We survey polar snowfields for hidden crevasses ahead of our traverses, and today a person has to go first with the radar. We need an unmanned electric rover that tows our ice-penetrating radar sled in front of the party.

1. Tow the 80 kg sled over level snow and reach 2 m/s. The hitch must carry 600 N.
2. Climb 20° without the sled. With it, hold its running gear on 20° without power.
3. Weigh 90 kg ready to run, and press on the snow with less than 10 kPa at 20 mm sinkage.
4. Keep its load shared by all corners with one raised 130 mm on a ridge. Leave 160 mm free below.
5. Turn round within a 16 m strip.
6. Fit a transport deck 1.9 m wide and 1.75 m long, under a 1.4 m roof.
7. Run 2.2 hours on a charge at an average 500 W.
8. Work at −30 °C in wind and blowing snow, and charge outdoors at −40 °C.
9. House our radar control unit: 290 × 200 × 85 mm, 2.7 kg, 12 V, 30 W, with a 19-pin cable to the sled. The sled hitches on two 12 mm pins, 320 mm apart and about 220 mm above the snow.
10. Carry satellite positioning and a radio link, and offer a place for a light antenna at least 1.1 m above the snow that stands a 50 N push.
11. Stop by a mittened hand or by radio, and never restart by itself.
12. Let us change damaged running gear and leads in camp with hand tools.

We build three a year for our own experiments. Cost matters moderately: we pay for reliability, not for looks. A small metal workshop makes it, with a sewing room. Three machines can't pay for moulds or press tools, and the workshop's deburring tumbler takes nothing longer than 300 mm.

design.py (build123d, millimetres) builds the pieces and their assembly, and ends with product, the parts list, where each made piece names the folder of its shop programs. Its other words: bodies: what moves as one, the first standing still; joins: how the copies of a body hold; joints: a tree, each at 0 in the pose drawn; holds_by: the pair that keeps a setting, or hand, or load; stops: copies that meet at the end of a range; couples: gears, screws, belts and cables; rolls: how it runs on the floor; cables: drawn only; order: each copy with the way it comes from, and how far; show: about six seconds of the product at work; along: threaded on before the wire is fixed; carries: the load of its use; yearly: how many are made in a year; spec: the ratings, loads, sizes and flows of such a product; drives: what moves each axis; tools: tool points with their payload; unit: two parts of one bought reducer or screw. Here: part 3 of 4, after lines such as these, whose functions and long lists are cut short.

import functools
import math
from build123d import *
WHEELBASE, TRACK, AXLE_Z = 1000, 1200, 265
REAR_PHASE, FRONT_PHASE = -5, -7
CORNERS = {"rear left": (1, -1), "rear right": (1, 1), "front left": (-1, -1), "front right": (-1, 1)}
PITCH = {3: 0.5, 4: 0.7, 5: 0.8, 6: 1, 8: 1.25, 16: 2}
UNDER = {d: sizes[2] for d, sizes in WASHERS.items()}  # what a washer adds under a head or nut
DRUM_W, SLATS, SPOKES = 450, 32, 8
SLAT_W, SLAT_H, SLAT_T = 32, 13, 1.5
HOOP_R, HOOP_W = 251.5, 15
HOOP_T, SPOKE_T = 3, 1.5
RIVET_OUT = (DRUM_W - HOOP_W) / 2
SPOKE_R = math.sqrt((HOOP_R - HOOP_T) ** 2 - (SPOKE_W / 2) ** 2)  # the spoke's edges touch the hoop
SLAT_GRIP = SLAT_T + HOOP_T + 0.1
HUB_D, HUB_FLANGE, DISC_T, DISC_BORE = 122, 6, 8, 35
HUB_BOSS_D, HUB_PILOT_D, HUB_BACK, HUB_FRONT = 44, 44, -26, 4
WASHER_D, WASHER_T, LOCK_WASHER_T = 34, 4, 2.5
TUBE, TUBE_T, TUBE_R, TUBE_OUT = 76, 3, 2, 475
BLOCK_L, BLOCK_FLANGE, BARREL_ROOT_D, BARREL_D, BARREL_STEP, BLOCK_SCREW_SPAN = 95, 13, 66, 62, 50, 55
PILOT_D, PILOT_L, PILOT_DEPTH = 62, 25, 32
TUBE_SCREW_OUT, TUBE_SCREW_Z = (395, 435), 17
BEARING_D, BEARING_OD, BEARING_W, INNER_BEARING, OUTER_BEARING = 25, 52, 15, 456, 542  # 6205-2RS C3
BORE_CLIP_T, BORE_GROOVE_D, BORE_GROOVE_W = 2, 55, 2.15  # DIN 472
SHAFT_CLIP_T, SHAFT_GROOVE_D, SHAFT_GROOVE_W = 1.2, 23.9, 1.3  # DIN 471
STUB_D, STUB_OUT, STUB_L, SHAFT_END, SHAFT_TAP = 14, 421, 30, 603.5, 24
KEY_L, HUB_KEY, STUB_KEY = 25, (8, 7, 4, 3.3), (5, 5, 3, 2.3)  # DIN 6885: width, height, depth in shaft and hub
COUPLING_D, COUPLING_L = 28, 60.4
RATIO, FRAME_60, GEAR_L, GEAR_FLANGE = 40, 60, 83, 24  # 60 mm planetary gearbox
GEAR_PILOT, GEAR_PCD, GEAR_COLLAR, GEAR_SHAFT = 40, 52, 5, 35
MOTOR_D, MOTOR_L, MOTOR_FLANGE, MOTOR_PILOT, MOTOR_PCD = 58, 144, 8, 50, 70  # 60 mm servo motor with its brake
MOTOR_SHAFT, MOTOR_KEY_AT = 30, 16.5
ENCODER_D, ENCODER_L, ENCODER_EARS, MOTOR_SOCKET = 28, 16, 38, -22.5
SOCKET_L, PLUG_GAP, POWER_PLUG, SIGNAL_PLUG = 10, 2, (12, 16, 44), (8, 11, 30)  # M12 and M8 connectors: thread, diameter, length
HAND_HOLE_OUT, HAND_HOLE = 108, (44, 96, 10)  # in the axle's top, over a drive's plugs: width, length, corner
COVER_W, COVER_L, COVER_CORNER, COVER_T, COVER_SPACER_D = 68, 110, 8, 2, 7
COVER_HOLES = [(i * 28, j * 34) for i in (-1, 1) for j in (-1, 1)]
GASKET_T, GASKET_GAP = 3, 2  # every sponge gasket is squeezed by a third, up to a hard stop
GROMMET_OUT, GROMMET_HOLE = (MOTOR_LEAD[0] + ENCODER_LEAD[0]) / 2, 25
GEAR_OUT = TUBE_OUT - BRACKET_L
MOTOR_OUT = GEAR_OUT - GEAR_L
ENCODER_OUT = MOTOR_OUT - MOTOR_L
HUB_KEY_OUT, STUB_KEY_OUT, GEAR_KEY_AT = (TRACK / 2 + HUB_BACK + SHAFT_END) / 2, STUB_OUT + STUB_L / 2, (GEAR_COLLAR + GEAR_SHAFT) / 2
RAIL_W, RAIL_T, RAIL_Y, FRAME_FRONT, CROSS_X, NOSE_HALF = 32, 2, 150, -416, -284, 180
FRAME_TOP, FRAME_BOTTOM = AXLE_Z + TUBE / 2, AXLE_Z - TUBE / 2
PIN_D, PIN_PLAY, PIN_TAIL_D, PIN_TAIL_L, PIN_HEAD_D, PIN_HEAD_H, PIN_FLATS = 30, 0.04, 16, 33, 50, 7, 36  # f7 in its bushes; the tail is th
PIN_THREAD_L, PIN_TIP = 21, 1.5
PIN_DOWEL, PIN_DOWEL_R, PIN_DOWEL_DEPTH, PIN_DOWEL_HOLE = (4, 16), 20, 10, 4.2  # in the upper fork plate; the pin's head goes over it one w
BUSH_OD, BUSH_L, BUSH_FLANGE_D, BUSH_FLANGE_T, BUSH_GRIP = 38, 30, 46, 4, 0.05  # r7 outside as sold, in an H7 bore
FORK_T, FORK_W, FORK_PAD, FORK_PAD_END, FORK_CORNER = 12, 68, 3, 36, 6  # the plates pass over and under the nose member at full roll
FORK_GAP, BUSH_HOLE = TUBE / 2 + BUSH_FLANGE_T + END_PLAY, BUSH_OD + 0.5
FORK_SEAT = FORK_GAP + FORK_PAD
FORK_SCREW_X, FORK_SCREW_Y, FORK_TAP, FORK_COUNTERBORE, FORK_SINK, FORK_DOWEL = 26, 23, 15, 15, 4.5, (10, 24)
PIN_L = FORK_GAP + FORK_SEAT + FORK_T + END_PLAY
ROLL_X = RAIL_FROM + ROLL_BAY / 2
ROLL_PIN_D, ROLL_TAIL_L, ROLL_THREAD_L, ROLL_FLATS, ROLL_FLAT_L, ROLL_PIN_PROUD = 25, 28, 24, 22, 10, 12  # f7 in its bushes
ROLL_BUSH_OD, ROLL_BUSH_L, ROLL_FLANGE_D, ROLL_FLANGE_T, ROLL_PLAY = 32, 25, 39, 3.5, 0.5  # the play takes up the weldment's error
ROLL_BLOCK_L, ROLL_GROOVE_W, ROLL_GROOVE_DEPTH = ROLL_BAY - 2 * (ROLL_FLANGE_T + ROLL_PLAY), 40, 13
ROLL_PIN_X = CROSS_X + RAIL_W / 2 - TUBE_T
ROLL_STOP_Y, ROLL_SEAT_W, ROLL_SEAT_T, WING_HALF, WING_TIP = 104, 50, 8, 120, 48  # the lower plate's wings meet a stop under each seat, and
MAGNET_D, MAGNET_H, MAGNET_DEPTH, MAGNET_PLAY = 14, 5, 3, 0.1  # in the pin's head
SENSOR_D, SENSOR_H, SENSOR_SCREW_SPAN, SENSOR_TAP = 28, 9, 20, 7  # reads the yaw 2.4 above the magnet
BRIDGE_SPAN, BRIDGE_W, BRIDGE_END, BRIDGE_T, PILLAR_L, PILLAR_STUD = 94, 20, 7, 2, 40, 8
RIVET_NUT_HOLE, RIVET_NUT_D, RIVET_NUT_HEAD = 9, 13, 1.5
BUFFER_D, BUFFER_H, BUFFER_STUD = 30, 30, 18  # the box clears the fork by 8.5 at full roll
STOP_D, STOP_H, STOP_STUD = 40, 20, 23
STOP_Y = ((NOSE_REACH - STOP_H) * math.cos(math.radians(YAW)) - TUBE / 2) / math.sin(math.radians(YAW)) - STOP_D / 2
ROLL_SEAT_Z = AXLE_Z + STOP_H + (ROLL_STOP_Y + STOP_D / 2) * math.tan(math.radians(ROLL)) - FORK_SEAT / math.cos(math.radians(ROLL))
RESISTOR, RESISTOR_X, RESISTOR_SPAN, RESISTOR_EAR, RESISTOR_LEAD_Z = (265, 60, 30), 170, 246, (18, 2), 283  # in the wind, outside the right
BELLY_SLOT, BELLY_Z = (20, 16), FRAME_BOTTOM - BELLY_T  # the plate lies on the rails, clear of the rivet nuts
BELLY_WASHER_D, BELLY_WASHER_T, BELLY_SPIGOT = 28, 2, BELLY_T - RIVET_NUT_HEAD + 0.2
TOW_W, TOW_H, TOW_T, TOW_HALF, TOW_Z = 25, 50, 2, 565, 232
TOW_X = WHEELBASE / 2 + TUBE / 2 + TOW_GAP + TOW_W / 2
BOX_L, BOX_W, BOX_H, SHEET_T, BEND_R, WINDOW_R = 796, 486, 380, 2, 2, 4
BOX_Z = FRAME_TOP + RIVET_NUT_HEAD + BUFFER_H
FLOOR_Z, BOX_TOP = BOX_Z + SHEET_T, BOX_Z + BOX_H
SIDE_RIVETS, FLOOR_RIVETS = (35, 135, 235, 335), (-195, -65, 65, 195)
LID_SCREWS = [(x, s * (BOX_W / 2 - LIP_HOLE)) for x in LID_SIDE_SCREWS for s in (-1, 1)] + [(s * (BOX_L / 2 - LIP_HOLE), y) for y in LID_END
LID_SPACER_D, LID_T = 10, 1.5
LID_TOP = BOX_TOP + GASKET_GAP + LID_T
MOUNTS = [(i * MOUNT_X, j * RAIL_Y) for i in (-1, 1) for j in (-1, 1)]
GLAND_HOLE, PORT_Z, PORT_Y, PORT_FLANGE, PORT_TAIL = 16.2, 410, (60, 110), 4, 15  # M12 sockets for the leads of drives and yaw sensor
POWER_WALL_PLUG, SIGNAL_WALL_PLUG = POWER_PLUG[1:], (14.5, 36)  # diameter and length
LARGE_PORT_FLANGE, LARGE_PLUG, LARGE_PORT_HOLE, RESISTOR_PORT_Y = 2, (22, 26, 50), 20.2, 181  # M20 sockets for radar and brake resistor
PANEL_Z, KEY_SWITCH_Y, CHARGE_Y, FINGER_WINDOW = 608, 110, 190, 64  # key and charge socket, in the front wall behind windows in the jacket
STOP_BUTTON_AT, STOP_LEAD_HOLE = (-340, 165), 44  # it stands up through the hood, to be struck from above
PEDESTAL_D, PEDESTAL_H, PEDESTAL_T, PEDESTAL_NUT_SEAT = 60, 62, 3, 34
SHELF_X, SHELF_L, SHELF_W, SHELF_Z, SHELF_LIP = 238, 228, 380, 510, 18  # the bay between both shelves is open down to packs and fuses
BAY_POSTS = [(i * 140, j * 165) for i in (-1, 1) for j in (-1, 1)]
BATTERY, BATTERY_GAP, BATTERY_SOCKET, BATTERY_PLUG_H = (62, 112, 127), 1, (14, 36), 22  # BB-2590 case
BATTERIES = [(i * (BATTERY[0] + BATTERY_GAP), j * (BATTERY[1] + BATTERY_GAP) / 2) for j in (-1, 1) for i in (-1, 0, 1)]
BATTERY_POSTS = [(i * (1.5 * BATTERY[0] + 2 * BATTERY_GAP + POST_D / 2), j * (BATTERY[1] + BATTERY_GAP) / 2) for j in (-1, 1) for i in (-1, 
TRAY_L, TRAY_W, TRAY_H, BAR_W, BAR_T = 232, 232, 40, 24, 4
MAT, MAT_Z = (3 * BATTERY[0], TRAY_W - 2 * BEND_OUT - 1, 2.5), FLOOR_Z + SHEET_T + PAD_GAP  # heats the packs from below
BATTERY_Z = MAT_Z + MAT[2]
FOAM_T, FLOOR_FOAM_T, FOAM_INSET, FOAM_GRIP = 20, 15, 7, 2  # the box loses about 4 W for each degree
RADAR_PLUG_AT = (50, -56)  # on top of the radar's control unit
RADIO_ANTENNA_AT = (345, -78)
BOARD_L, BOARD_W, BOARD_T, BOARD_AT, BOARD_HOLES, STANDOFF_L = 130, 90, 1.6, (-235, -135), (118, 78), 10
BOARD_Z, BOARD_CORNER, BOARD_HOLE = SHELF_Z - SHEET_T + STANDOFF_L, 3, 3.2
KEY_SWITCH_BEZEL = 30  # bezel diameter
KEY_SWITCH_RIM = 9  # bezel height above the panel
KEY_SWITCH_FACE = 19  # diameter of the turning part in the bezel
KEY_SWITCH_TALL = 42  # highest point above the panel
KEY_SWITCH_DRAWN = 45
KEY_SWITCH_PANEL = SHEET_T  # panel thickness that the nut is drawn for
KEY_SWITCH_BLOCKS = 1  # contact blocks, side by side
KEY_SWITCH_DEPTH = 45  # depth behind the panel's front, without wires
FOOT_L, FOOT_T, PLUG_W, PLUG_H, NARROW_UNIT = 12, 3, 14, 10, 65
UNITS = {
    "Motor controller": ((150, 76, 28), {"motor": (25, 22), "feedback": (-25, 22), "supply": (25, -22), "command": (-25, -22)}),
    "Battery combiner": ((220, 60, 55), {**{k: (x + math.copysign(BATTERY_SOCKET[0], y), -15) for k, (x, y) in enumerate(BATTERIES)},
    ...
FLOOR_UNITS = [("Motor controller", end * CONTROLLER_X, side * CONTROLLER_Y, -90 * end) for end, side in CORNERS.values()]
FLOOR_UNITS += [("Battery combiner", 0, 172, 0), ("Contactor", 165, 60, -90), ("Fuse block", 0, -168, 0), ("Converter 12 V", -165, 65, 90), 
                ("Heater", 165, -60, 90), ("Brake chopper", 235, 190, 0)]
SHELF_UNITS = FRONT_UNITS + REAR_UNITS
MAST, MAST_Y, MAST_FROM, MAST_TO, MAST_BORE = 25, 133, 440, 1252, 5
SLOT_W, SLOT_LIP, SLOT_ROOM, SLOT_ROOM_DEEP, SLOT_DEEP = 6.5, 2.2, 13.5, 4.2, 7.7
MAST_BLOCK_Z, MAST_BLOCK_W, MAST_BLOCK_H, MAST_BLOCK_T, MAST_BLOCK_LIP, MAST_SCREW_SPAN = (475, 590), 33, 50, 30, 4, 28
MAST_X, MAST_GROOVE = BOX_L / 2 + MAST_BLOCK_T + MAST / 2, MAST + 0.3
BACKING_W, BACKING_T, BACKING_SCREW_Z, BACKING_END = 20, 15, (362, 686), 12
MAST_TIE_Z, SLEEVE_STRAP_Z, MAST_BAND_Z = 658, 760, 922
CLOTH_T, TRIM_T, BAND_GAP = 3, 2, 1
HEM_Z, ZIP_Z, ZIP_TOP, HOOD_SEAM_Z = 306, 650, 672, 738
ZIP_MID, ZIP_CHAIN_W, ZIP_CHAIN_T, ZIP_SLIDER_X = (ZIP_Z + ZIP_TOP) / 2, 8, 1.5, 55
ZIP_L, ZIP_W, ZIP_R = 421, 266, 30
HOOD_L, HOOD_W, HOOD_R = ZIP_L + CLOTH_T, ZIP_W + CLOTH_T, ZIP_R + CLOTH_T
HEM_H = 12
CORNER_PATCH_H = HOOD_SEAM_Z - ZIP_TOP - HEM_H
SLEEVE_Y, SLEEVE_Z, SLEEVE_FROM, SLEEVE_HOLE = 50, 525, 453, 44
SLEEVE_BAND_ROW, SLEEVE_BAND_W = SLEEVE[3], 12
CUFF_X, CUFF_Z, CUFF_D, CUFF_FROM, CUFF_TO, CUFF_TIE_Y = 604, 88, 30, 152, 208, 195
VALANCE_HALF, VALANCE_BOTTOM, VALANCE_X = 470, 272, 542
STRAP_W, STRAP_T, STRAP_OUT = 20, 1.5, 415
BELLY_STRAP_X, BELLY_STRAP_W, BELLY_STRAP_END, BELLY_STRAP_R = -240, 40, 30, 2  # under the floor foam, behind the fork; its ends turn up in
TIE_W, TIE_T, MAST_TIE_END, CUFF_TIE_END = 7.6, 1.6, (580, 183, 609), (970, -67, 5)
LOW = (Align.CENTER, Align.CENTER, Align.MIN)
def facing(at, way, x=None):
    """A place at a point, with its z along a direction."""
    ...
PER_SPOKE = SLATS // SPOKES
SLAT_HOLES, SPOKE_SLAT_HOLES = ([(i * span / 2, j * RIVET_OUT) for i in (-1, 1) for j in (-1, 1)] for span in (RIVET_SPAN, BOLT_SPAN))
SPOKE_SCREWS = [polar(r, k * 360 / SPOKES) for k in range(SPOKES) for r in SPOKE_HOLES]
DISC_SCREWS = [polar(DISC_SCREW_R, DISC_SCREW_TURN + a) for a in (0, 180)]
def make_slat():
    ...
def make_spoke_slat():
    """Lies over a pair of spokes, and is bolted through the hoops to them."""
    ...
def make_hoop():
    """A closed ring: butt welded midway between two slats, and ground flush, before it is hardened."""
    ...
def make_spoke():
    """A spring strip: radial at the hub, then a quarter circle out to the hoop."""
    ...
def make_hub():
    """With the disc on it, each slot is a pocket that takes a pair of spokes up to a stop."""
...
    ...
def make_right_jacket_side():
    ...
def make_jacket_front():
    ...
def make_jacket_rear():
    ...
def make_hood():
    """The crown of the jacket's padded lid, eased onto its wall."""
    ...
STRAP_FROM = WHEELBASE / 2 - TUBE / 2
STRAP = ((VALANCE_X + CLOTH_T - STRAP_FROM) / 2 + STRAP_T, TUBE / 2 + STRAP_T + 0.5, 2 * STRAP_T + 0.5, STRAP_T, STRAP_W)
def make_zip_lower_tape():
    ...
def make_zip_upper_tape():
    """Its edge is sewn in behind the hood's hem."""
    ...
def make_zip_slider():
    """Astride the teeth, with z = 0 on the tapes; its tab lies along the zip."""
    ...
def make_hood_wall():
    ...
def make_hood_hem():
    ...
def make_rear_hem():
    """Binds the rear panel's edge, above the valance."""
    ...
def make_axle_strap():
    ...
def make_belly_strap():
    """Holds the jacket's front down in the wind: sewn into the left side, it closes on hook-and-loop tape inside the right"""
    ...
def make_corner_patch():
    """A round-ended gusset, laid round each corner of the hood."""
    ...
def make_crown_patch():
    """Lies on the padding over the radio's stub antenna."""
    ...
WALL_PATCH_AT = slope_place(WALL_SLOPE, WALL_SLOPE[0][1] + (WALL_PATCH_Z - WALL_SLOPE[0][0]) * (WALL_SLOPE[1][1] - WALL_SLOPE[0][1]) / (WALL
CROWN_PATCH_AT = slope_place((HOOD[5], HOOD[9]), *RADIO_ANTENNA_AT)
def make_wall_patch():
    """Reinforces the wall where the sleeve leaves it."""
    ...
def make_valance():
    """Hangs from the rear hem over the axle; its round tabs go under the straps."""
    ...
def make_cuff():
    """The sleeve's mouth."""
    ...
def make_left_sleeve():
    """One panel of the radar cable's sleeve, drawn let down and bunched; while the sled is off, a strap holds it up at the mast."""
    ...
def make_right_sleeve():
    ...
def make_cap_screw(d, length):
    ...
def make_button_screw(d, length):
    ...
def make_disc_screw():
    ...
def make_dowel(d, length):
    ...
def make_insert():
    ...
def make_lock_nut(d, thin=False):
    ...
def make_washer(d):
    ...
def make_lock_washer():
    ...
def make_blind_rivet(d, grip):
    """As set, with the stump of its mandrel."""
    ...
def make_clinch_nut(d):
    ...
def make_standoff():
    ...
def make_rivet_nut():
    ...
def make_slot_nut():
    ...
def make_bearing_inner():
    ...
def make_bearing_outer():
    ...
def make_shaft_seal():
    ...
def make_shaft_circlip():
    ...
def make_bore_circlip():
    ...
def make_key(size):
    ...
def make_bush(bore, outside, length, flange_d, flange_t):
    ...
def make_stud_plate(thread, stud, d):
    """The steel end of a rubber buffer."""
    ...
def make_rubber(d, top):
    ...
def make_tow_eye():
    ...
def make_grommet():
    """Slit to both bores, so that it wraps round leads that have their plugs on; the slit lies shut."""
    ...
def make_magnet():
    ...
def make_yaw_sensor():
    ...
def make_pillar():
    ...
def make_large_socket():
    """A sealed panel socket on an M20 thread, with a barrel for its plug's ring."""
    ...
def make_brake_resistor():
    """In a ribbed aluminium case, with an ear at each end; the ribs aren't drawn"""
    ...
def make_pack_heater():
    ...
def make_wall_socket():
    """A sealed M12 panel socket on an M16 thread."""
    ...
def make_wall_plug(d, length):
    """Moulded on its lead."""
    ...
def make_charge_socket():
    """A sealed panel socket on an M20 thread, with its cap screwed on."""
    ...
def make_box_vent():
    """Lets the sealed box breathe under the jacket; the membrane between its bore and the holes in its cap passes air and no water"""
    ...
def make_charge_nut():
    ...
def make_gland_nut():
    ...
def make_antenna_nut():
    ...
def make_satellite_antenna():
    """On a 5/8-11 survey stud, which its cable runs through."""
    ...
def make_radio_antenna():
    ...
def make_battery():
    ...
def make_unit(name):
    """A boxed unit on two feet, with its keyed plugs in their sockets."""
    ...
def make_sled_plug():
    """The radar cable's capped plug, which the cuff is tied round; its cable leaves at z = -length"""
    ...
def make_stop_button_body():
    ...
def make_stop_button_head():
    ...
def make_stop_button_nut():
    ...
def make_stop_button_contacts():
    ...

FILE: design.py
def make_key_switch_head():
    with BuildPart() as head:
        with Locations((0, 0, KEY_SWITCH_RIM / 2)):
            Cylinder(KEY_SWITCH_BEZEL / 2, KEY_SWITCH_RIM)
        chamfer(head.edges().group_by(Axis.Z)[-1], 1.5)
        with Locations((0, 0, -8)):
            Cylinder(11, 16)  # M22 barrel through the panel
        with Locations((0, 11.5, -0.4 * KEY_SWITCH_PANEL)):
            Box(3, 2.4, 0.8 * KEY_SWITCH_PANEL)  # lug that sits in the hole's notch
        with Locations((0, 0, KEY_SWITCH_RIM / 2 + 1)):
            Cylinder(KEY_SWITCH_FACE / 2 + 0.15, KEY_SWITCH_RIM - 2, mode=Mode.SUBTRACT)  # pocket for the turning part
        with Locations((0, 0, -9)):
            Cylinder(8, 14, mode=Mode.SUBTRACT)
    return head.part


def make_key_switch_nut():
    with BuildPart() as nut:
        with Locations((0, 0, -KEY_SWITCH_PANEL - 2.5)):
            Cylinder(14.3, 5)
            Cylinder(11, 5, mode=Mode.SUBTRACT)
            with PolarLocations(14.6, 12):
                Cylinder(1.2, 5, mode=Mode.SUBTRACT)  # grips for the ring spanner
    return nut.part


def make_key_switch_lock():
    with BuildPart() as lock:
        with Locations((0, 0, KEY_SWITCH_RIM / 2 + 1.75)):
            Cylinder(KEY_SWITCH_FACE / 2, KEY_SWITCH_RIM - 0.5)
        chamfer(lock.edges().group_by(Axis.Z)[-1], 0.6)
        with Locations((0, 0, (KEY_SWITCH_RIM + KEY_SWITCH_TALL) / 2 - 6)):
            Box(2, 8, KEY_SWITCH_TALL - KEY_SWITCH_RIM - 12)  # the key's blade
        with BuildSketch(Plane.YZ):
            with Locations((0, KEY_SWITCH_TALL - 10)):
                RectangleRounded(24, 20, 7)
            with Locations((0, KEY_SWITCH_TALL - 5)):
                Circle(2.5, mode=Mode.SUBTRACT)  # for a key ring
        extrude(amount=1, both=True)
    return lock.part.rotate(Axis.Z, KEY_SWITCH_DRAWN)


def make_key_switch_contacts():
    deep = KEY_SWITCH_DEPTH - 20
    with BuildPart() as block:
        with Locations((0, 0, -16)):
            Box(30, 34, 8)  # carrier, clamped on the barrel
        with Locations((0, 0, -14)):
            Cylinder(11.05, 4, mode=Mode.SUBTRACT)
        with Locations((0, 0, -20 - deep / 2)):
            with GridLocations(20, 1, KEY_SWITCH_BLOCKS, 1):
                Box(9.8, 40, deep)
        with Locations((0, 0, -KEY_SWITCH_DEPTH)):
            with GridLocations(20, 30, KEY_SWITCH_BLOCKS, 2):
                Cylinder(3.3, 8, mode=Mode.SUBTRACT)
        with Locations((0, 0, -KEY_SWITCH_DEPTH + 3)):
            with GridLocations(20, 30, KEY_SWITCH_BLOCKS, 2):
                Cylinder(2.9, 2)  # terminal screws
                with Locations((0, 0, -1)):
                    Box(5, 0.8, 1.2, mode=Mode.SUBTRACT)
        with Locations((0, 0, -KEY_SWITCH_DEPTH + 8)):
            with GridLocations(20, 40, KEY_SWITCH_BLOCKS, 2):
                Box(5, 8, 4, mode=Mode.SUBTRACT)  # wire entries
    return block.part


def tie(loop, head, tail, width=TIE_W):
    """A strap round a loop's outline, its head at a point on it, and the uncut tail."""
    with BuildPart() as piece:
        with BuildSketch(Plane.XY.offset(-width / 2)):
            add(offset(loop, TIE_T, mode=Mode.PRIVATE))
            with Locations(head):
                Rectangle(7.6, 11.8)
            add(loop, mode=Mode.SUBTRACT)
        extrude(amount=width)
        with Locations(facing(head, Vector(tail) - Vector(head))):
            Box(TIE_T, 0.8 * TIE_W, (Vector(tail) - Vector(head)).length, align=LOW)
    return piece.part


def mast_loop():
    return RectangleRounded(MAST, MAST, 1.5, mode=Mode.PRIVATE)


def make_mast_tie():
    return tie(mast_loop(), (MAST / 2 + 4.6, -6, 0), Vector(MAST_TIE_END) - Vector(MAST_X, MAST_Y, MAST_TIE_Z))


def make_mast_band():
    """Hook-and-loop wrap for an antenna lead; its free end lies up the mast."""
    return tie(mast_loop(), (MAST / 2 + 4, 6, 0), (MAST / 2 + 3.5, 6, 56), 14)


def make_sleeve_strap():
    """Hook-and-loop wrap that holds the cable sleeve up while the sled is off; its free end lies up the mast."""
    return tie(mast_loop(), (MAST / 2 + 4, -6, 0), (MAST / 2 + 3.5, -6, 300), 14)


SLEEVE_BAND_AT = Pos(SLEEVE_BAND_ROW[0], SLEEVE_Y, SLEEVE_BAND_ROW[1]) * Rot(0, -SLEEVE_BAND_ROW[2], 0)


def make_sleeve_band():
    """Hook-and-loop strap, sewn on at one end, that draws the sleeve in at its root."""
    thick, wide = (size + TRIM_T for size in SLEEVE_BAND_ROW[3:5])
    with BuildPart() as wrap:
        with BuildSketch():
            Ellipse(thick + TIE_T, wide + TIE_T)
            Ellipse(thick, wide, mode=Mode.SUBTRACT)
        extrude(amount=SLEEVE_BAND_W / 2, both=True)
    return wrap.part


CUFF_TIE_AT = facing((CUFF_X, CUFF_TIE_Y, CUFF_Z), (0, -1, 0), (math.cos(math.radians(50)), 0, -math.sin(math.radians(50))))


def make_cuff_tie():
    return tie(Circle(CUFF_D / 2, mode=Mode.PRIVATE), (CUFF_D / 2 + 4.6, 0, 0), (CUFF_TIE_AT.inverse() * Pos(CUFF_TIE_END)).position)


# ================================================================ Places
UP, DOWN, FLIP = (0, 0, 1), (0, 0, -1), Rot(180, 0, 0)
MODULES = [facing((end * WHEELBASE / 2, 0, AXLE_Z), (0, side, 0), (-side, 0, 0)) for end, side in CORNERS.values()]
SHAFTS = [module * Rot(0, 0, 90 + side * (REAR_PHASE if end > 0 else FRONT_PHASE)) for module, (end, side) in zip(MODULES, CORNERS.values())]
DRUMS = [shaft * Pos(0, 0, TRACK / 2) for shaft in SHAFTS]
PIVOT = Pos(-WHEELBASE / 2, 0, AXLE_Z)
BRACKETS = [module * Rot(0, 0, -90 * (side > 0)) for module, (_, side) in zip(MODULES, CORNERS.values())]  # both datums face the rear and the ground

COVERS = [Pos(end * WHEELBASE / 2, side * HAND_HOLE_OUT, FRAME_TOP) * Rot(0, 0, 90 - 90 * side) for end, side in CORNERS.values()]
PIN_FOOT, BRIDGE = PIVOT * Pos(0, 0, -FORK_GAP), PIVOT * Pos(0, 0, TUBE / 2 + PILLAR_L)
FORK_PLATES = [PIVOT * turn * Pos(0, 0, FORK_SEAT) for turn in (Rot(0, 0, 0), FLIP)]
ROLL_BLOCK, ROLL_PIN = Pos(ROLL_X, 0, AXLE_Z), facing((ROLL_PIN_X, 0, AXLE_Z), (-1, 0, 0), UP)
SLAT_TURNS = [Rot(0, 0, k * 360 / SLATS) for k in range(SLATS)]
SPOKE_TURNS, PLAIN_TURNS = SLAT_TURNS[::PER_SPOKE], [turn for k, turn in enumerate(SLAT_TURNS) if k % PER_SPOKE]


def out(places, z, points=((0, 0),), turn=Rot(0, 0, 0)):
    """Copies on each of the places, so far out along its z."""
    return [place * Pos(x, y, z) * turn for place in places for x, y in points]


def on_rim(turns, holes, radius, side=1):
    """Fasteners at the ends of these slats, pointing out of the drum or into it."""
    return [drum * turn * facing((radius, y, z), (side, 0, 0)) for drum in DRUMS for turn in turns for y, z in holes]


def key_at(shaft_d, key, z):
    return facing((shaft_d / 2 - key[2], 0, z), (1, 0, 0), (0, 0, 1))


def unit_place(name, k=0):
    return [Pos(x, y, z) * Rot(0, 0, turn) for units, z in ((FLOOR_UNITS, FLOOR_Z), (SHELF_UNITS, SHELF_Z)) for n, x, y, turn in units if n == name][k]


def socket(unit, name, k=0):
    (_, _, height), sockets = UNITS[unit]
    return tuple((unit_place(unit, k) * Pos(*sockets[name], height + PLUG_H)).position)


TUBE_SCREWS = [Pos(end * WHEELBASE / 2, side * y, AXLE_Z) * Rot(0, turn, 0) * Pos(j * TUBE_SCREW_Z, 0, TUBE / 2) for end, side in CORNERS.values()
               for turn in (90, 180) for y in TUBE_SCREW_OUT for j in (-1, 1) if (end, turn, j) != (1, 90, 1)]  # rear and bottom, but for the tow bar's
PIVOT_SCREWS = [PIVOT * facing((TUBE / 2, y, z), (1, 0, 0)) for y, z in PIVOT_HOLES]
EYE_SEATS = [facing((TOW_X - TOW_W / 2, y, TOW_Z + z), (-1, 0, 0)) for y, z in TOW_EYES]
STOP_SEATS = [facing((FRAME_FRONT, j * STOP_Y, AXLE_Z), (-1, 0, 0)) for j in (-1, 1)]
ROLL_SEATS = [Pos(ROLL_X, j * ROLL_STOP_Y, ROLL_SEAT_Z) for j in (-1, 1)]
RESISTOR_SEATS = [facing((x, RAIL_Y + RAIL_W / 2, AXLE_Z), (0, 1, 0)) for x in RESISTOR_SCREWS]
MOUNT_SEATS = [Pos(x, y, FRAME_TOP) for x, y in MOUNTS]
BELLY_SEATS = [facing((x, y, FRAME_BOTTOM), DOWN) for x, y in BELLY_HOLES]
END_WALLS = [facing((i * BOX_L / 2, 0, BOX_Z), (-i, 0, 0), (0, -i, 0)) for i in (-1, 1)]
WALL_RIVETS = [facing((i * RIVET_X, j * BOX_W / 2, BOX_Z + z), (0, j, 0)) for j in (-1, 1) for i in (-1, 1) for z in SIDE_RIVETS]
WALL_RIVETS += [facing((i * RIVET_X, y, BOX_Z), DOWN) for i in (-1, 1) for y in FLOOR_RIVETS]
MOTOR_PORTS, ENCODER_PORTS = ([facing((end * BOX_L / 2, socket("Motor controller", name, c)[1], PORT_Z), (end, 0, 0)) for c, (end, _) in enumerate(CORNERS.values())]
                              for name in ("motor", "feedback"))
VENT_PORT = facing((BOX_L / 2, 0, PORT_Z), (1, 0, 0))
RADAR_PORT, RESISTOR_PORT = (facing((BOX_L / 2, y, z), (1, 0, 0)) for y, z in LARGE_PORTS)
RADAR_TOP = UNITS["Radar control unit"][0][2]
RADAR_OUTLET = unit_place("Radar control unit") * Pos(*RADAR_PLUG_AT, RADAR_TOP)
RADAR_PLUGS = [RADAR_OUTLET * Pos(0, 0, PLUG_GAP) * FLIP, RADAR_PORT * Pos(0, 0, LARGE_PORT_FLANGE + PLUG_GAP) * FLIP]
RESISTOR_PLUG = RESISTOR_PORT * Pos(0, 0, LARGE_PORT_FLANGE + PLUG_GAP) * FLIP
SENSOR_PORT, CHARGE_PORT = facing((-BOX_L / 2, 0, PORT_Z), (-1, 0, 0)), facing((-BOX_L / 2, CHARGE_Y, PANEL_Z), (-1, 0, 0))
KEY_SWITCH = facing((-BOX_L / 2, KEY_SWITCH_Y, PANEL_Z), (-1, 0, 0), (0, -1, 0))
BACKING_X = BOX_L / 2 - SHEET_T - BACKING_T
UNIT_SCREWS = [(x, y, z) for units, z in ((FLOOR_UNITS, FLOOR_Z), (SHELF_UNITS, SHELF_Z)) for x, y in unit_holes(units)]
PACKS = [Pos(x, y, BATTERY_Z) * Rot(0, 0, 0 if y > 0 else 180) for x, y in BATTERIES]
STOP_BUTTON = Pos(*STOP_BUTTON_AT, LID_TOP + PEDESTAL_H)
BAR_Z = BATTERY_Z + BATTERY[2]
HOOD_CORNERS = {0: (1, 1), 90: (-1, 1), 180: (-1, -1), 270: (1, -1)}

if __name__ == "__main__":
    def copies(piece, places):
        return [piece.moved(place) for place in places]

    assembly = Compound(children=[
        Pos(WHEELBASE / 2, 0, AXLE_Z) * make_rear_axle(),  # Rear axle-1
        *copies(make_rail(), [Pos(RAIL_MID, j * RAIL_Y, AXLE_Z) for j in (-1, 1)]),  # Rail
        Pos(CROSS_X, 0, AXLE_Z) * make_cross_member(),  # Cross member-1
        Pos(FRAME_FRONT + RAIL_W / 2, 0, AXLE_Z) * make_nose_member(),  # Nose member-1
        *copies(make_roll_seat(), ROLL_SEATS),  # Roll seat
        *copies(make_rivet_nut(), MOUNT_SEATS + BELLY_SEATS + RESISTOR_SEATS),  # Rivet nut
        facing((RESISTOR_X, RAIL_Y + RAIL_W / 2 + RIVET_NUT_HEAD, AXLE_Z), (0, 1, 0), (1, 0, 0)) * make_brake_resistor(),  # Brake resistor-1
        *copies(make_button_screw(6, 20), out(RESISTOR_SEATS, RIVET_NUT_HEAD + RESISTOR_EAR[1])),  # Resistor screw
        *copies(make_stud_plate(6, BUFFER_STUD, BUFFER_D), out(MOUNT_SEATS, RIVET_NUT_HEAD)),  # Mount stud
        *copies(make_rubber(BUFFER_D, BUFFER_H - 2), out(MOUNT_SEATS, RIVET_NUT_HEAD)),  # Mount rubber
        *copies(make_stud_plate(6, BUFFER_STUD, BUFFER_D), out(MOUNT_SEATS, RIVET_NUT_HEAD + BUFFER_H, turn=FLIP)),  # Mount plate
        *copies(make_stud_plate(8, STOP_STUD, STOP_D), STOP_SEATS),  # Yaw stop stud
        *copies(make_rubber(STOP_D, STOP_H), STOP_SEATS),  # Yaw stop
        *copies(make_lock_nut(8), out(STOP_SEATS, -TUBE_T, turn=FLIP)),  # Yaw stop nut
        Pos(0, 0, BELLY_Z) * make_belly_plate(),  # Belly plate-1
        *copies(make_belly_washer(), out(BELLY_SEATS, RIVET_NUT_HEAD)),  # Belly washer
        *copies(make_button_screw(6, 20), out(BELLY_SEATS, RIVET_NUT_HEAD + BELLY_SPIGOT + BELLY_WASHER_T)),  # Belly screw
        Pos(TOW_X, 0, TOW_Z) * make_tow_bar(),  # Tow bar-1
        *copies(make_tow_spacer(), [facing((WHEELBASE / 2 + TUBE / 2, y, TOW_Z + z), (1, 0, 0)) for y, z in TOW_SCREWS]),  # Tow spacer
        *copies(make_button_screw(6, 50), [facing((TOW_X + TOW_W / 2, y, TOW_Z + z), (1, 0, 0)) for y, z in TOW_SCREWS]),  # Tow screw
        *copies(make_tow_eye(), [facing((TOW_X + TOW_W / 2, y, TOW_Z + z), (1, 0, 0), UP) for y, z in TOW_EYES]),  # Tow eye
        *copies(make_eye_sleeve(), [seat * FLIP for seat in EYE_SEATS]),  # Eye sleeve
        *copies(make_washer(8), EYE_SEATS),  # Eye washer
        *copies(make_lock_nut(8), out(EYE_SEATS, UNDER[8])),  # Eye nut
        *copies(make_stud_plate(8, STOP_STUD, STOP_D), out(ROLL_SEATS, 0, turn=FLIP)),  # Roll stop stud
        *copies(make_rubber(STOP_D, STOP_H), out(ROLL_SEATS, 0, turn=FLIP)),  # Roll stop
        *copies(make_lock_nut(8), out(ROLL_SEATS, ROLL_SEAT_T)),  # Roll stop nut
        ROLL_BLOCK * make_roll_block(),  # Roll block-1
        *copies(make_bush(ROLL_PIN_D, ROLL_BUSH_OD, ROLL_BUSH_L, ROLL_FLANGE_D, ROLL_FLANGE_T), out([ROLL_BLOCK * Rot(0, turn, 0) for turn in (-90, 90)], ROLL_BLOCK_L / 2)),  # Roll bush
        ROLL_PIN * make_roll_pin(),  # Roll pin-1
        ROLL_PIN * FLIP * Pos(0, 0, TUBE_T) * make_washer(16),  # Roll washer-1
        ROLL_PIN * FLIP * Pos(0, 0, TUBE_T + UNDER[16]) * make_lock_nut(16),  # Roll nut-1
        FORK_PLATES[0] * make_upper_fork_plate(),  # Upper fork plate-1
        FORK_PLATES[1] * make_lower_fork_plate(),  # Lower fork plate-1
        *copies(make_dowel(*FORK_DOWEL), out(FORK_PLATES, FORK_T - FORK_DOWEL[1], FORK_DOWELS)),  # Fork dowel
        *copies(make_button_screw(8, 20), out(FORK_PLATES, FORK_T - FORK_SINK, FORK_SCREWS)),  # Fork screw
        FORK_PLATES[0] * Pos(PIN_DOWEL_R, 0, FORK_T - PIN_DOWEL_DEPTH) * make_dowel(*PIN_DOWEL),  # Pin dowel-1
        PIN_FOOT * make_pivot_pin(),  # Pivot pin-1
        PIN_FOOT * Pos(0, 0, PIN_L + PIN_HEAD_H - MAGNET_DEPTH) * make_magnet(),  # Yaw magnet-1
        FORK_PLATES[1] * Pos(0, 0, FORK_T) * make_washer(16),  # Pivot washer-1
        FORK_PLATES[1] * Pos(0, 0, FORK_T + UNDER[16]) * make_lock_nut(16, thin=True),  # Pivot nut-1
        PIVOT * make_front_axle(),  # Front axle-1
        PIVOT * make_pivot_block(),  # Pivot block-1
        *copies(make_bush(PIN_D, BUSH_OD, BUSH_L, BUSH_FLANGE_D, BUSH_FLANGE_T), out([PIVOT, PIVOT * FLIP], TUBE / 2)),  # Pivot bush
        *copies(make_button_screw(6, 12), PIVOT_SCREWS),  # Pivot block screw
        *copies(make_pillar(), out([PIVOT], TUBE / 2, PILLARS)),  # Sensor pillar
        BRIDGE * make_sensor_bridge(),  # Sensor bridge-1
        BRIDGE * make_yaw_sensor(),  # Yaw sensor-1
        *copies(make_cap_screw(3, 8), out([BRIDGE], BRIDGE_T, SENSOR_SCREWS)),  # Sensor screw
        *copies(make_button_screw(4, 10), out([BRIDGE], BRIDGE_T, PILLARS)),  # Bridge screw
        *copies(make_cover_gasket(), COVERS),  # Cover gasket
        *copies(make_cover_spacer(), out(COVERS, 0, COVER_HOLES)),  # Cover spacer
        *copies(make_lead_cover(), out(COVERS, GASKET_GAP)),  # Lead cover
        *copies(make_button_screw(4, 10), out(COVERS, GASKET_GAP + COVER_T, COVER_HOLES)),  # Cover screw
        *copies(make_grommet(), out(COVERS, GASKET_GAP + COVER_T, [(0, GROMMET_OUT - HAND_HOLE_OUT)])),  # Grommet
        *copies(make_motor_bracket(), out(BRACKETS, GEAR_OUT)),  # Motor bracket
        *copies(make_button_screw(6, 12), TUBE_SCREWS),  # Tube screw
        *copies(make_gearbox_housing(), out(MODULES, GEAR_OUT)),  # Gearbox housing
        *copies(make_gearbox_output(), out(SHAFTS, GEAR_OUT)),  # Gearbox output
        *copies(make_gearbox_input(), out(MODULES, GEAR_OUT)),  # Gearbox input
        *copies(make_cap_screw(5, 65), out(MODULES, TUBE_OUT - PILOT_DEPTH, GEAR_SCREWS)),  # Gearbox screw
        *copies(make_motor_stator(), out(MODULES, MOTOR_OUT)),  # Motor stator
        *copies(make_motor_rotor(), out(MODULES, MOTOR_OUT)),  # Motor rotor
        *copies(make_key(STUB_KEY), [m * key_at(STUB_D, STUB_KEY, MOTOR_OUT + MOTOR_KEY_AT) for m in MODULES]),  # Motor key
        *copies(make_cap_screw(5, 16), out(MODULES, MOTOR_OUT - MOTOR_FLANGE, MOTOR_SCREWS, FLIP)),  # Motor screw
        *copies(make_encoder_housing(), out(MODULES, ENCODER_OUT)),  # Encoder housing
        *copies(make_encoder_disc(), out(MODULES, ENCODER_OUT)),  # Encoder disc
        *copies(make_cap_screw(3, 8), out(MODULES, ENCODER_OUT - 2, ENCODER_SCREWS, FLIP)),  # Encoder screw
        *copies(make_plug(*POWER_PLUG), out(MODULES, ENCODER_OUT - PLUG_GAP, [(0, MOTOR_SOCKET)])),  # Motor plug
        *copies(make_plug(*SIGNAL_PLUG), out(MODULES, ENCODER_OUT - ENCODER_L - PLUG_GAP)),  # Encoder plug
        *copies(make_bearing_block(), out(MODULES, TUBE_OUT)),  # Bearing block
        *copies(make_cap_screw(6, 25), out(MODULES, TUBE_OUT + BLOCK_FLANGE, BLOCK_SCREWS)),  # Block screw
        *copies(make_bearing_outer(), [m * Pos(0, 0, z) for m in MODULES for z in (INNER_BEARING, OUTER_BEARING)]),  # Bearing outer ring
        *copies(make_bearing_inner(), [m * Pos(0, 0, z) for m in MODULES for z in (INNER_BEARING, OUTER_BEARING)]),  # Bearing inner ring
        *copies(make_bore_circlip(), [m * Pos(0, 0, z) for m in MODULES for z in (OUTER_BEARING - BORE_CLIP_T, OUTER_BEARING + BEARING_W)]),  # Bore circlip
        *copies(make_shaft_seal(), out(MODULES, TUBE_OUT + BLOCK_L, turn=FLIP)),  # Shaft seal
        *copies(make_wheel_shaft(), SHAFTS),  # Wheel shaft
        *copies(make_bearing_spacer(), out(SHAFTS, INNER_BEARING + BEARING_W)),  # Bearing spacer
        *copies(make_shaft_circlip(), out(SHAFTS, INNER_BEARING - SHAFT_CLIP_T)),  # Shaft circlip
        *copies(make_coupling(), out(SHAFTS, (GEAR_OUT + GEAR_COLLAR + SHAFT_STEPS[0] - COUPLING_L) / 2)),  # Coupling
        *copies(make_key(STUB_KEY), [s * key_at(STUB_D, STUB_KEY, z) for s in SHAFTS for z in (GEAR_OUT + GEAR_KEY_AT, STUB_KEY_OUT)]),  # Coupling key
        *copies(make_key(HUB_KEY), [s * key_at(BEARING_D, HUB_KEY, HUB_KEY_OUT) for s in SHAFTS]),  # Hub key
        *copies(make_hub(), DRUMS),  # Hub
        *copies(make_hub_disc(), out(DRUMS, SPOKE_T)),  # Hub disc
        *copies(make_end_washer(), out(DRUMS, HUB_FRONT)),  # End washer
        *copies(make_lock_washer(), out(DRUMS, HUB_FRONT + WASHER_T)),  # Lock washer
        *copies(make_button_screw(8, 25), out(DRUMS, HUB_FRONT + WASHER_T + LOCK_WASHER_T)),  # End screw
        *copies(make_button_screw(5, 16), out(DRUMS, -SPOKE_T - HUB_FLANGE, SPOKE_SCREWS, FLIP)),  # Spoke screw
        *copies(make_disc_screw(), out(DRUMS, SPOKE_T + DISC_T, DISC_SCREWS)),  # Disc screw
        *copies(make_spoke(), [drum * turn * half for drum in DRUMS for half in (FLIP, Rot(0, 0, 0)) for turn in SPOKE_TURNS]),  # Spoke
        *copies(make_hoop(), [drum * Pos(0, 0, j * RIVET_OUT) for drum in DRUMS for j in (-1, 1)]),  # Hoop
        *copies(make_slat(), [drum * turn * Pos(HOOP_R, 0, 0) for drum in DRUMS for turn in PLAIN_TURNS]),  # Slat
        *copies(make_spoke_slat(), [drum * turn * Pos(HOOP_R, 0, 0) for drum in DRUMS for turn in SPOKE_TURNS]),  # Spoke slat
        *copies(make_blind_rivet(3.2, SLAT_GRIP), on_rim(PLAIN_TURNS, SLAT_HOLES, HOOP_R + SLAT_T)),  # Slat rivet
        *copies(make_button_screw(4, 14), on_rim(SPOKE_TURNS, SPOKE_SLAT_HOLES, HOOP_R + SLAT_T)),  # Rim screw
        *copies(make_lock_nut(4), on_rim(SPOKE_TURNS, SPOKE_SLAT_HOLES, SPOKE_R - SPOKE_T, -1)),  # Rim nut
        Pos(0, 0, BOX_Z) * make_tub(),  # Tub-1
        END_WALLS[0] * make_front_wall(),  # Front wall-1
        END_WALLS[1] * make_rear_wall(),  # Rear wall-1
        *copies(make_wall_seal(), END_WALLS),  # Wall seal
        *copies(make_blind_rivet(4, 2 * SHEET_T), WALL_RIVETS),  # Wall rivet
        *copies(make_clinch_nut(5), [facing((x, y, BOX_TOP - SHEET_T), DOWN) for x, y in LID_SCREWS]),  # Lid nut
        *copies(make_clinch_nut(4), [facing((x, y, z - SHEET_T), DOWN) for x, y, z in UNIT_SCREWS]),  # Unit nut
        *copies(make_cap_screw(4, 8), [Pos(x, y, z + FOOT_T) for x, y, z in UNIT_SCREWS]),  # Unit screw
        *copies(make_wall_socket(), MOTOR_PORTS),  # Motor socket
        *copies(make_wall_socket(), ENCODER_PORTS),  # Encoder socket
        SENSOR_PORT * make_wall_socket(),  # Sensor socket-1
        *copies(make_gland_nut(), out(MOTOR_PORTS + ENCODER_PORTS + [SENSOR_PORT], -SHEET_T, turn=FLIP)),  # Socket nut
        *copies(make_wall_plug(*POWER_WALL_PLUG), out(MOTOR_PORTS, PORT_FLANGE)),  # Motor wall plug
        *copies(make_wall_plug(*SIGNAL_WALL_PLUG), out(ENCODER_PORTS, PORT_FLANGE)),  # Encoder wall plug
        SENSOR_PORT * Pos(0, 0, PORT_FLANGE) * make_wall_plug(*SIGNAL_WALL_PLUG),  # Sensor wall plug-1
        CHARGE_PORT * make_charge_socket(),  # Charge socket-1
        CHARGE_PORT * Pos(0, 0, -SHEET_T) * FLIP * make_charge_nut(),  # Charge nut-1
        RADAR_PORT * make_large_socket(),  # Radar socket-1
        RESISTOR_PORT * make_large_socket(),  # Resistor socket-1
        *copies(make_charge_nut(), out([RADAR_PORT, RESISTOR_PORT], -SHEET_T, turn=FLIP)),  # Large socket nut
        VENT_PORT * make_box_vent(),  # Box vent-1
        VENT_PORT * Pos(0, 0, -SHEET_T) * FLIP * make_gland_nut(),  # Vent nut-1
        *copies(make_plug(*LARGE_PLUG), RADAR_PLUGS),  # Radar plug
        RESISTOR_PLUG * make_plug(*LARGE_PLUG),  # Resistor plug-1
        facing((*RADIO_ANTENNA_AT, LID_TOP - LID_T), DOWN) * make_gland_nut(),  # Gland nut-1
        *copies(make_unit("Motor controller"), [unit_place("Motor controller", k) for k in range(4)]),  # Motor controller
        unit_place("Battery combiner") * make_unit("Battery combiner"),  # Battery combiner-1
        unit_place("Contactor") * make_unit("Contactor"),  # Contactor-1
        unit_place("Fuse block") * make_unit("Fuse block"),  # Fuse block-1
        unit_place("Heater") * make_unit("Heater"),  # Heater-1
        unit_place("Brake chopper") * make_unit("Brake chopper"),  # Brake chopper-1
        Pos(0, 0, FLOOR_Z) * make_battery_tray(),  # Battery tray-1
        Pos(0, 0, FLOOR_Z + SHEET_T) * make_battery_pad(),  # Battery pad-1
        Pos(0, 0, MAT_Z) * make_pack_heater(),  # Pack heater-1
        *copies(make_battery_post(), [Pos(x, y, FLOOR_Z + SHEET_T) for x, y in BATTERY_POSTS]),  # Battery post
        *copies(make_button_screw(6, 16), [facing((x, y, BOX_Z), DOWN) for x, y in BATTERY_POSTS + BAY_POSTS]),  # Post screw
        *copies(make_battery(), PACKS),  # Battery
        *copies(make_battery_bar(), [Pos(0, y, BAR_Z) for _, y in BATTERY_POSTS[::2]]),  # Battery bar
        *copies(make_shelf_post(), [Pos(x, y, FLOOR_Z) for x, y in SHELF_POSTS]),  # Shelf post
        Pos(-SHELF_X, 0, SHELF_Z) * FLIP * make_front_shelf(),  # Front shelf-1
        Pos(SHELF_X, 0, SHELF_Z) * FLIP * make_rear_shelf(),  # Rear shelf-1
        *copies(make_button_screw(6, 16), [Pos(x, y, SHELF_Z) for x, y in SHELF_POSTS]),  # Shelf screw
        *copies(make_button_screw(6, 16), [Pos(x, y, BAR_Z + BAR_T) for x, y in BATTERY_POSTS]),  # Bar screw
        unit_place("Converter 12 V") * make_unit("Converter 12 V"),  # Converter 12 V-1
        unit_place("Converter 5 V") * make_unit("Converter 5 V"),  # Converter 5 V-1
        unit_place("Radar control unit") * make_unit("Radar control unit"),  # Radar control unit-1
        unit_place("Computer") * make_unit("Computer"),  # Computer-1
        unit_place("Satellite receiver") * make_unit("Satellite receiver"),  # Satellite receiver-1
        unit_place("Radio modem") * make_unit("Radio modem"),  # Radio modem-1
        unit_place("Inertial unit") * make_unit("Inertial unit"),  # Inertial unit-1
        *copies(make_standoff(), [Pos(x, y, SHELF_Z - SHEET_T) for x, y in STANDOFFS]),  # Standoff
        Pos(*BOARD_AT, BOARD_Z) * make_supervisor_board(),  # Supervisor board-1
        *copies(make_cap_screw(3, 8), [Pos(x, y, BOARD_Z + BOARD_T) for x, y in STANDOFFS]),  # Board screw
        STOP_BUTTON * make_stop_button_body(),  # Stop button body-1
        STOP_BUTTON * make_stop_button_head(),  # Stop button head-1
        STOP_BUTTON * make_stop_button_nut(),  # Stop button nut-1
        STOP_BUTTON * make_stop_button_contacts(),  # Stop button contacts-1
        Pos(0, 0, BOX_TOP) * make_lid_gasket(),  # Lid gasket-1
        *copies(make_lid_spacer(), [Pos(x, y, BOX_TOP) for x, y in LID_SCREWS]),  # Lid spacer
        Pos(0, 0, LID_TOP - LID_T) * make_box_lid(),  # Box lid-1
        *copies(make_button_screw(5, 10), [Pos(x, y, LID_TOP) for x, y in LID_SCREWS]),  # Lid screw
        Pos(*STOP_BUTTON_AT, LID_TOP) * make_stop_pedestal(),  # Stop pedestal-1

        Pos(*STOP_BUTTON_AT, LID_TOP) * make_pedestal_gasket(),  # Pedestal gasket-1
        *copies(make_insert(), [facing((x, y, LID_TOP), DOWN) for x, y in PEDESTAL_SCREWS]),  # Pedestal insert
        *copies(make_cap_screw(4, 8), [facing((x, y, LID_TOP - LID_T), DOWN) for x, y in PEDESTAL_SCREWS]),  # Pedestal screw
        Pos(0, 0, LID_TOP) * make_satellite_antenna(),  # Satellite antenna-1
        facing((0, 0, LID_TOP - LID_T), DOWN) * make_antenna_nut(),  # Antenna nut-1
        Pos(*RADIO_ANTENNA_AT, LID_TOP) * make_radio_antenna(),  # Radio antenna-1
        KEY_SWITCH * make_key_switch_head(),  # Key switch body-1
        KEY_SWITCH * make_key_switch_lock(),  # Key switch key-1
        KEY_SWITCH * make_key_switch_nut(),  # Key switch nut-1
        KEY_SWITCH * make_key_switch_contacts(),  # Key switch contacts-1
        facing((0, -BOX_W / 2, FOAM_Z), (0, -1, 0), (1, 0, 0)) * make_left_foam(),  # Left foam-1
        facing((0, BOX_W / 2, FOAM_Z), (0, 1, 0), (-1, 0, 0)) * make_right_foam(),  # Right foam-1
        facing((-BOX_L / 2, 0, FOAM_Z), (-1, 0, 0), (0, -1, 0)) * make_front_foam(),  # Front foam-1
        facing((BOX_L / 2, 0, FOAM_Z), (1, 0, 0), (0, 1, 0)) * make_rear_foam(),  # Rear foam-1
        Pos(0, 0, LID_TOP) * make_lid_foam(),  # Lid foam-1
        Pos(0, 0, BOX_Z - FLOOR_FOAM_T) * make_floor_foam(),  # Floor foam-1
        *copies(make_mast_block(), [facing((BOX_L / 2, MAST_Y, z), (1, 0, 0), UP) for z in MAST_BLOCK_Z]),  # Mast block
        Pos(MAST_X, MAST_Y, MAST_FROM) * make_mast(),  # Mast-1
        *copies(make_slot_nut(), [facing((MAST_X - MAST / 2 + SLOT_LIP, y, z), (-1, 0, 0), UP) for y, z in MAST_SCREWS]),  # Slot nut
        Pos(BACKING_X + BACKING_T / 2, MAST_Y, 0) * make_mast_backing(),  # Mast backing-1
        *copies(make_button_screw(5, 12), [facing((BOX_L / 2, y, z), (1, 0, 0)) for y, z in BACKING_SCREWS]),  # Backing screw
        *copies(make_washer(5), [facing((BACKING_X, y, z), (-1, 0, 0)) for y, z in MAST_SCREWS]),  # Mast washer
        *copies(make_cap_screw(5, 55), [facing((BACKING_X - UNDER[5], y, z), (-1, 0, 0)) for y, z in MAST_SCREWS]),  # Mast screw
        Pos(MAST_X, MAST_Y, MAST_TIE_Z) * make_mast_tie(),  # Mast tie-1
        Pos(MAST_X, MAST_Y, MAST_BAND_Z) * make_mast_band(),  # Mast band-1
        Pos(MAST_X, MAST_Y, SLEEVE_STRAP_Z) * make_sleeve_strap(),  # Sleeve strap-1
        Location() * make_jacket_side(),  # Jacket side-1
        Location() * make_right_jacket_side(),  # Right jacket side-1
        Location() * make_jacket_front(),  # Jacket front-1
        Location() * make_jacket_rear(),  # Jacket rear-1
        Pos(0, 0, ZIP_MID) * make_zip_lower_tape(),  # Zip lower tape-1
        Pos(0, 0, ZIP_MID) * make_zip_upper_tape(),  # Zip upper tape-1
        facing((ZIP_SLIDER_X, -ZIP_W, ZIP_MID), (0, -1, 0), (1, 0, 0)) * make_zip_slider(),  # Zip slider-1
        Pos(0, 0, ZIP_TOP) * make_hood_wall(),  # Hood wall-1
        Location() * make_hood(),  # Hood-1
        Pos(0, 0, ZIP_TOP) * make_hood_hem(),  # Hood hem-1
        *copies(make_corner_patch(), [Pos(i * (HOOD_L - HOOD_R), j * (HOOD_W - HOOD_R), HOOD_SEAM_Z - CORNER_PATCH_H / 2) * Rot(0, 0, turn) for turn, (i, j) in HOOD_CORNERS.items()]),  # Corner patch
        CROWN_PATCH_AT * make_crown_patch(),  # Crown patch-1
        WALL_PATCH_AT * make_wall_patch(),  # Wall patch-1
        facing((VALANCE_X, 0, 0), (1, 0, 0), (0, 1, 0)) * make_valance(),  # Valance-1
        facing((VALANCE_X + CLOTH_T, 0, HEM_Z + HEM_H / 2), (1, 0, 0), (0, 1, 0)) * make_rear_hem(),  # Rear hem-1
        *copies(make_axle_strap(), [facing((STRAP_FROM + STRAP[0] - STRAP_T, j * STRAP_OUT + STRAP_W / 2, AXLE_Z), (0, -1, 0), (1, 0, 0)) for j in (-1, 1)]),  # Axle strap
        facing((BELLY_STRAP_X, 0, BOX_Z - FLOOR_FOAM_T - STRAP_T), UP, (0, 1, 0)) * make_belly_strap(),  # Belly strap-1
        Location() * make_left_sleeve(),  # Left sleeve-1
        Location() * make_right_sleeve(),  # Right sleeve-1
        SLEEVE_BAND_AT * make_sleeve_band(),  # Sleeve band-1
        facing((CUFF_X, CUFF_FROM, CUFF_Z), (0, 1, 0)) * make_cuff(),  # Cuff-1
        facing((CUFF_X, CUFF_TO, CUFF_Z), (0, 1, 0)) * make_sled_plug(),  # Sled plug-1
        CUFF_TIE_AT * make_cuff_tie(),  # Cuff tie-1
    ])


# ================================================================ Product
def made(name, material, finish, **more):
    return name, {"folder": name.lower().replace(" ", "_"), "material": material, "finish": finish, **more}


def bought(name, what, finish=None, material=None, grams=None, threads=None, **more):
    return name, {k: v for k, v in dict(bought=what, finish=finish, material=material, grams=grams, threads=threads, **more).items() if v is not None}


def thread(d, start, end, male=False, pitch=None):
    return {"male": male, "d": d, "pitch": pitch or PITCH[d], "from": list(start), "to": list(end)}


def along_z(d, points, start, end, **more):
    return [thread(d, (x, y, start), (x, y, end), **more) for x, y in points]


BAR, PROFILE, SHEET, STAINLESS = "aluminium 6061-T6", "aluminium 6063-T6", "aluminium 5052-H32", "stainless steel 303"
ORANGE, BLACK, BLUED, DARK = "#e2560f fabric", "#141416 fabric", "#16263c blued steel", "#38342f anodised aluminium"
MIDDLE = [(0, 0)]
GEARBOX = "planetary gearbox 60 mm, two stages, 40:1, 44 N m rated, 64 N m peak, low-temperature grease"
MOTOR = "brushless servo motor 60 mm, 48 V, 400 W, 1.27 N m at 12 A, 0.3 ohm, 4300 rpm unloaded, with spring-applied brake 1.3 N m, 24 V"
ENCODER = "incremental kit encoder 28 mm, 1000 counts, with commutation tracks, 5 V"
MOUNT = "rubber buffer mount 30 x 30 M6, two studs 18 mm"
BUMP_STOP = "rubber bump stop 40 x 20, M8 stud 23 mm, 2500 N"
HARD_STOP = "rubber bump stop 40 x 20, 70 Shore A, M8 stud 23 mm, 3500 N"
LARGE_CODINGS = {"Radar": "19 pins, keyed", "Resistor": "4 pins, 250 V, 30 A"}
CODINGS = {"Motor": "L-coded, 5 pins, 63 V, 16 A", "Encoder": "A-coded, 8 pins, 30 V, 2 A", "Sensor": "B-coded, 5 pins, 60 V, 4 A"}
SWITCH = "panel key switch 22 mm, 2 positions, maintained, 1 NO"
BUTTON = "emergency stop button 22 mm, 40 mm head, twist release, 2 NC, IP67 with its panel seal"
ZIP = "open-end zip No. 10, moulded teeth, 2700 long"

pieces = dict([
    *[made(name, BAR, "#9aa0a8 aluminium") for name in ("Slat", "Spoke slat")],
    made("Hoop", "spring steel", BLUED),
    made("Spoke", "spring steel", BLUED),
    made("Hub", BAR, "aluminium"),
    made("Hub disc", BAR, "aluminium"),
    made("End washer", "steel C45", "black zinc"),
    made("Wheel shaft", "stainless steel 420", "stainless steel"),
    made("Bearing block", BAR, "aluminium"),
    made("Motor bracket", BAR, "aluminium"),
    made("Bearing spacer", BAR, "aluminium"),
    made("Coupling", "alloy steel 42CrMo4", "blackened steel"),
    made("Rear axle", BAR, DARK),
    made("Front axle", BAR, DARK),
    made("Rail", BAR, DARK),
    made("Cross member", BAR, DARK),
    made("Nose member", BAR, DARK),
    made("Tow bar", PROFILE, "aluminium"),
    made("Tow spacer", BAR, "aluminium"),
    made("Eye sleeve", BAR, "aluminium"),
    made("Upper fork plate", BAR, DARK),
    made("Lower fork plate", BAR, DARK),
    made("Pivot block", BAR, "aluminium"),
    made("Pivot pin", STAINLESS, "stainless steel", threads=along_z(16, MIDDLE, -PIN_TAIL_L, PIN_THREAD_L - PIN_TAIL_L, male=True)),
    made("Roll seat", BAR, DARK),
    made("Roll block", BAR, "aluminium"),
    made("Roll pin", STAINLESS, "stainless steel", threads=along_z(16, MIDDLE, -ROLL_TAIL_L, ROLL_THREAD_L - ROLL_TAIL_L, male=True)),
    made("Belly plate", "HDPE", "black plastic"),
    made("Belly washer", BAR, "aluminium"),
    made("Lead cover", SHEET, "aluminium"),
    made("Sensor bridge", SHEET, "aluminium"),
    made("Stop pedestal", "PA12", "yellow paint"),
    *[made(name, SHEET, "aluminium") for name in ("Tub", "Front wall", "Rear wall", "Box lid", "Front shelf", "Rear shelf", "Battery tray", "Battery bar")],
    *[made(name, "foam", "black foam") for name in ("Lid gasket", "Pedestal gasket", "Cover gasket")],
    made("Cover spacer", BAR, "aluminium"),
    made("Lid spacer", BAR, "aluminium"),
    made("Shelf post", BAR, "aluminium"),
    made("Battery post", BAR, "aluminium"),
    made("Supervisor board", "FR4", "green"),
    *[made(name, "foam", "grey foam") for name in ("Battery pad", "Left foam", "Right foam", "Front foam", "Rear foam", "Lid foam", "Floor foam")],
    made("Mast", PROFILE, "#d4d6d8 aluminium"),
    made("Mast block", BAR, "aluminium"),
    made("Mast backing", BAR, "aluminium"),
    *[made(name, "fabric", ORANGE) for name in ("Jacket side", "Right jacket side", "Jacket front", "Jacket rear", "Hood", "Hood wall", "Hood hem", "Rear hem",
                                               "Corner patch", "Valance", "Left sleeve", "Right sleeve", "Cuff")],
    *[made(name, "fabric", BLACK) for name in ("Crown patch", "Wall patch", "Axle strap", "Belly strap")],
    bought("Zip lower tape", ZIP, BLACK, "fabric", 50),
    bought("Zip upper tape", ZIP, BLACK, "fabric", 65),
    bought("Zip slider", ZIP, "dark grey paint", "zinc alloy", 8),
    bought("Gearbox housing", GEARBOX, "black steel", "steel", 720, along_z(5, GEAR_SCREWS, 0, -10) + along_z(5, MOTOR_SCREWS, -GEAR_L, 12 - GEAR_L)),
    bought("Gearbox output", GEARBOX, "steel", "steel", 290),
    bought("Gearbox input", GEARBOX, "steel", "steel", 90),
    bought("Motor stator", MOTOR, "black paint", "aluminium", 1350,
           along_z(3, ENCODER_SCREWS, -MOTOR_L, 8 - MOTOR_L) + along_z(12, [(0, MOTOR_SOCKET)], -MOTOR_L - PLUG_GAP, -MOTOR_L - SOCKET_L, male=True, pitch=1)),
    bought("Motor rotor", MOTOR, "steel", "steel", 450),
    bought("Encoder housing", ENCODER, "black plastic", "PC", 14, along_z(8, MIDDLE, -ENCODER_L - PLUG_GAP, -ENCODER_L - SOCKET_L, male=True, pitch=1)),
    bought("Encoder disc", ENCODER, "aluminium", "aluminium", 3),
    bought("Motor plug", f"shielded cable plug M12 {CODINGS['Motor']}", "nickel", "brass", 34, along_z(12, MIDDLE, 0, PLUG_GAP - SOCKET_L, pitch=1)),
    bought("Encoder plug", "shielded cable plug M8 A-coded, 8 pins, 30 V, 1.5 A", "nickel", "brass", 14, along_z(8, MIDDLE, 0, PLUG_GAP - SOCKET_L, pitch=1)),
    bought("Bearing outer ring", "BEARING 6205"),
    bought("Bearing inner ring", "BEARING 6205"),
    bought("Shaft seal", "rotary shaft seal 35 x 55 x 7, type A, silicone, to -50 C", "black rubber", "silicone", 21),
    bought("Bore circlip", "bore circlip DIN 472 52 x 2, groove 55 x 2.15", "blackened spring steel", "spring steel", 8.8),
    bought("Shaft circlip", "shaft circlip DIN 471 25 x 1.2, groove 23.9 x 1.3", "blackened spring steel", "spring steel", 1.8),
    bought("Hub key", "parallel key DIN6885 A 8 x 7 x 25, steel C45", "bright steel", "steel C45", 10.2),
    *[bought(name, "parallel key DIN6885 A 5 x 5 x 25, steel C45", "bright steel", "steel C45", 4.7) for name in ("Coupling key", "Motor key")],
    bought("Pivot bush", "flanged sintered bush 30 x 38 x 30, flange 46 x 4", "bronze", "sintered bronze SINT-A50, oil-soaked", 98.5),
    bought("Roll bush", "flanged sintered bush 25 x 32 x 25, flange 39 x 3.5", "bronze", "sintered bronze SINT-A50, oil-soaked", 60.7),
    bought("Slat rivet", "blind rivet 3.2 x 8, dome, stainless A2, grip 3 to 5, 2500 N in tension", "stainless steel", "stainless steel", 0.76, set=True),
    bought("Lock washer", "wedge-lock washer pair M8, 8.7 x 13.5 x 2.5", "blackened steel", "steel", 1.5),
    bought("Wall rivet", "blind rivet 4 x 8, dome, aluminium, grip 3 to 5", "aluminium", "aluminium AlMg3.5", 0.6, set=True),
    bought("Wall seal", "polyurethane sealant, to -50 C, from the cartridge", "grey rubber", "rubber", 9),
    bought("Rivet nut", "blind rivet nut M6, flat head, sheet 0.5-3, steel", "zinc steel", "zinc steel", 4.3, along_z(6, MIDDLE, -7.5, -14)),
    bought("Mount stud", MOUNT, "zinc steel", "zinc steel", 15, along_z(6, MIDDLE, 0, -BUFFER_STUD, male=True)),
    bought("Mount rubber", MOUNT, "black rubber", "rubber, 55 shore a", 21, flexible=True),
    bought("Mount plate", MOUNT, "zinc steel", "zinc steel", 15, along_z(6, MIDDLE, 0, -BUFFER_STUD, male=True)),
    bought("Yaw stop stud", BUMP_STOP, "zinc steel", "zinc steel", 28, along_z(8, MIDDLE, 0, -STOP_STUD, male=True)),
    bought("Yaw stop", BUMP_STOP, "black rubber", "rubber, 55 shore a", 26),
    bought("Roll stop stud", HARD_STOP, "zinc steel", "zinc steel", 28, along_z(8, MIDDLE, 0, -STOP_STUD, male=True)),
    bought("Roll stop", HARD_STOP, "black rubber", "rubber, 70 shore a", 27),
    bought("Tow eye", "eye bolt M8 with 40 mm shank, 140 kg, stainless A2", "stainless steel", "stainless steel", 62, along_z(8, MIDDLE, 0, -40, male=True)),
    bought("Grommet", "slit two-cable grommet for a 25 mm hole, cables 9 and 6 mm, 2 mm panel", "black rubber", "silicone", 4, flexible=True),
    bought("Yaw magnet", "position magnet of the angle sensor, magnetised diametrally, in a 14 x 5 carrier with a peg at its north pole", "black plastic", "PBT-GF30", 2.5),
    bought("Yaw sensor", "contactless Hall angle sensor 28 mm, sealed, 5 V, 0.5 to 4.5 V over 90 degrees, air gap to 4 mm", "black plastic", "PBT-GF30", 12,
           along_z(3, SENSOR_SCREWS, 0, -SENSOR_TAP)),
    bought("Sensor pillar", "hexagon standoff M4 x 40, male and female, 7 across flats, stainless", "stainless steel", "stainless steel", 13,
           along_z(4, MIDDLE, 0, -PILLAR_STUD, male=True) + along_z(4, MIDDLE, PILLAR_L, PILLAR_L - 10)),
    bought("Charge socket", "sealed circular panel socket M20, 3 pins, 63 V, 20 A, with screw cap", "black plastic", "pa66", 30, along_z(20, MIDDLE, 0, -PORT_TAIL, male=True, pitch=1.5)),
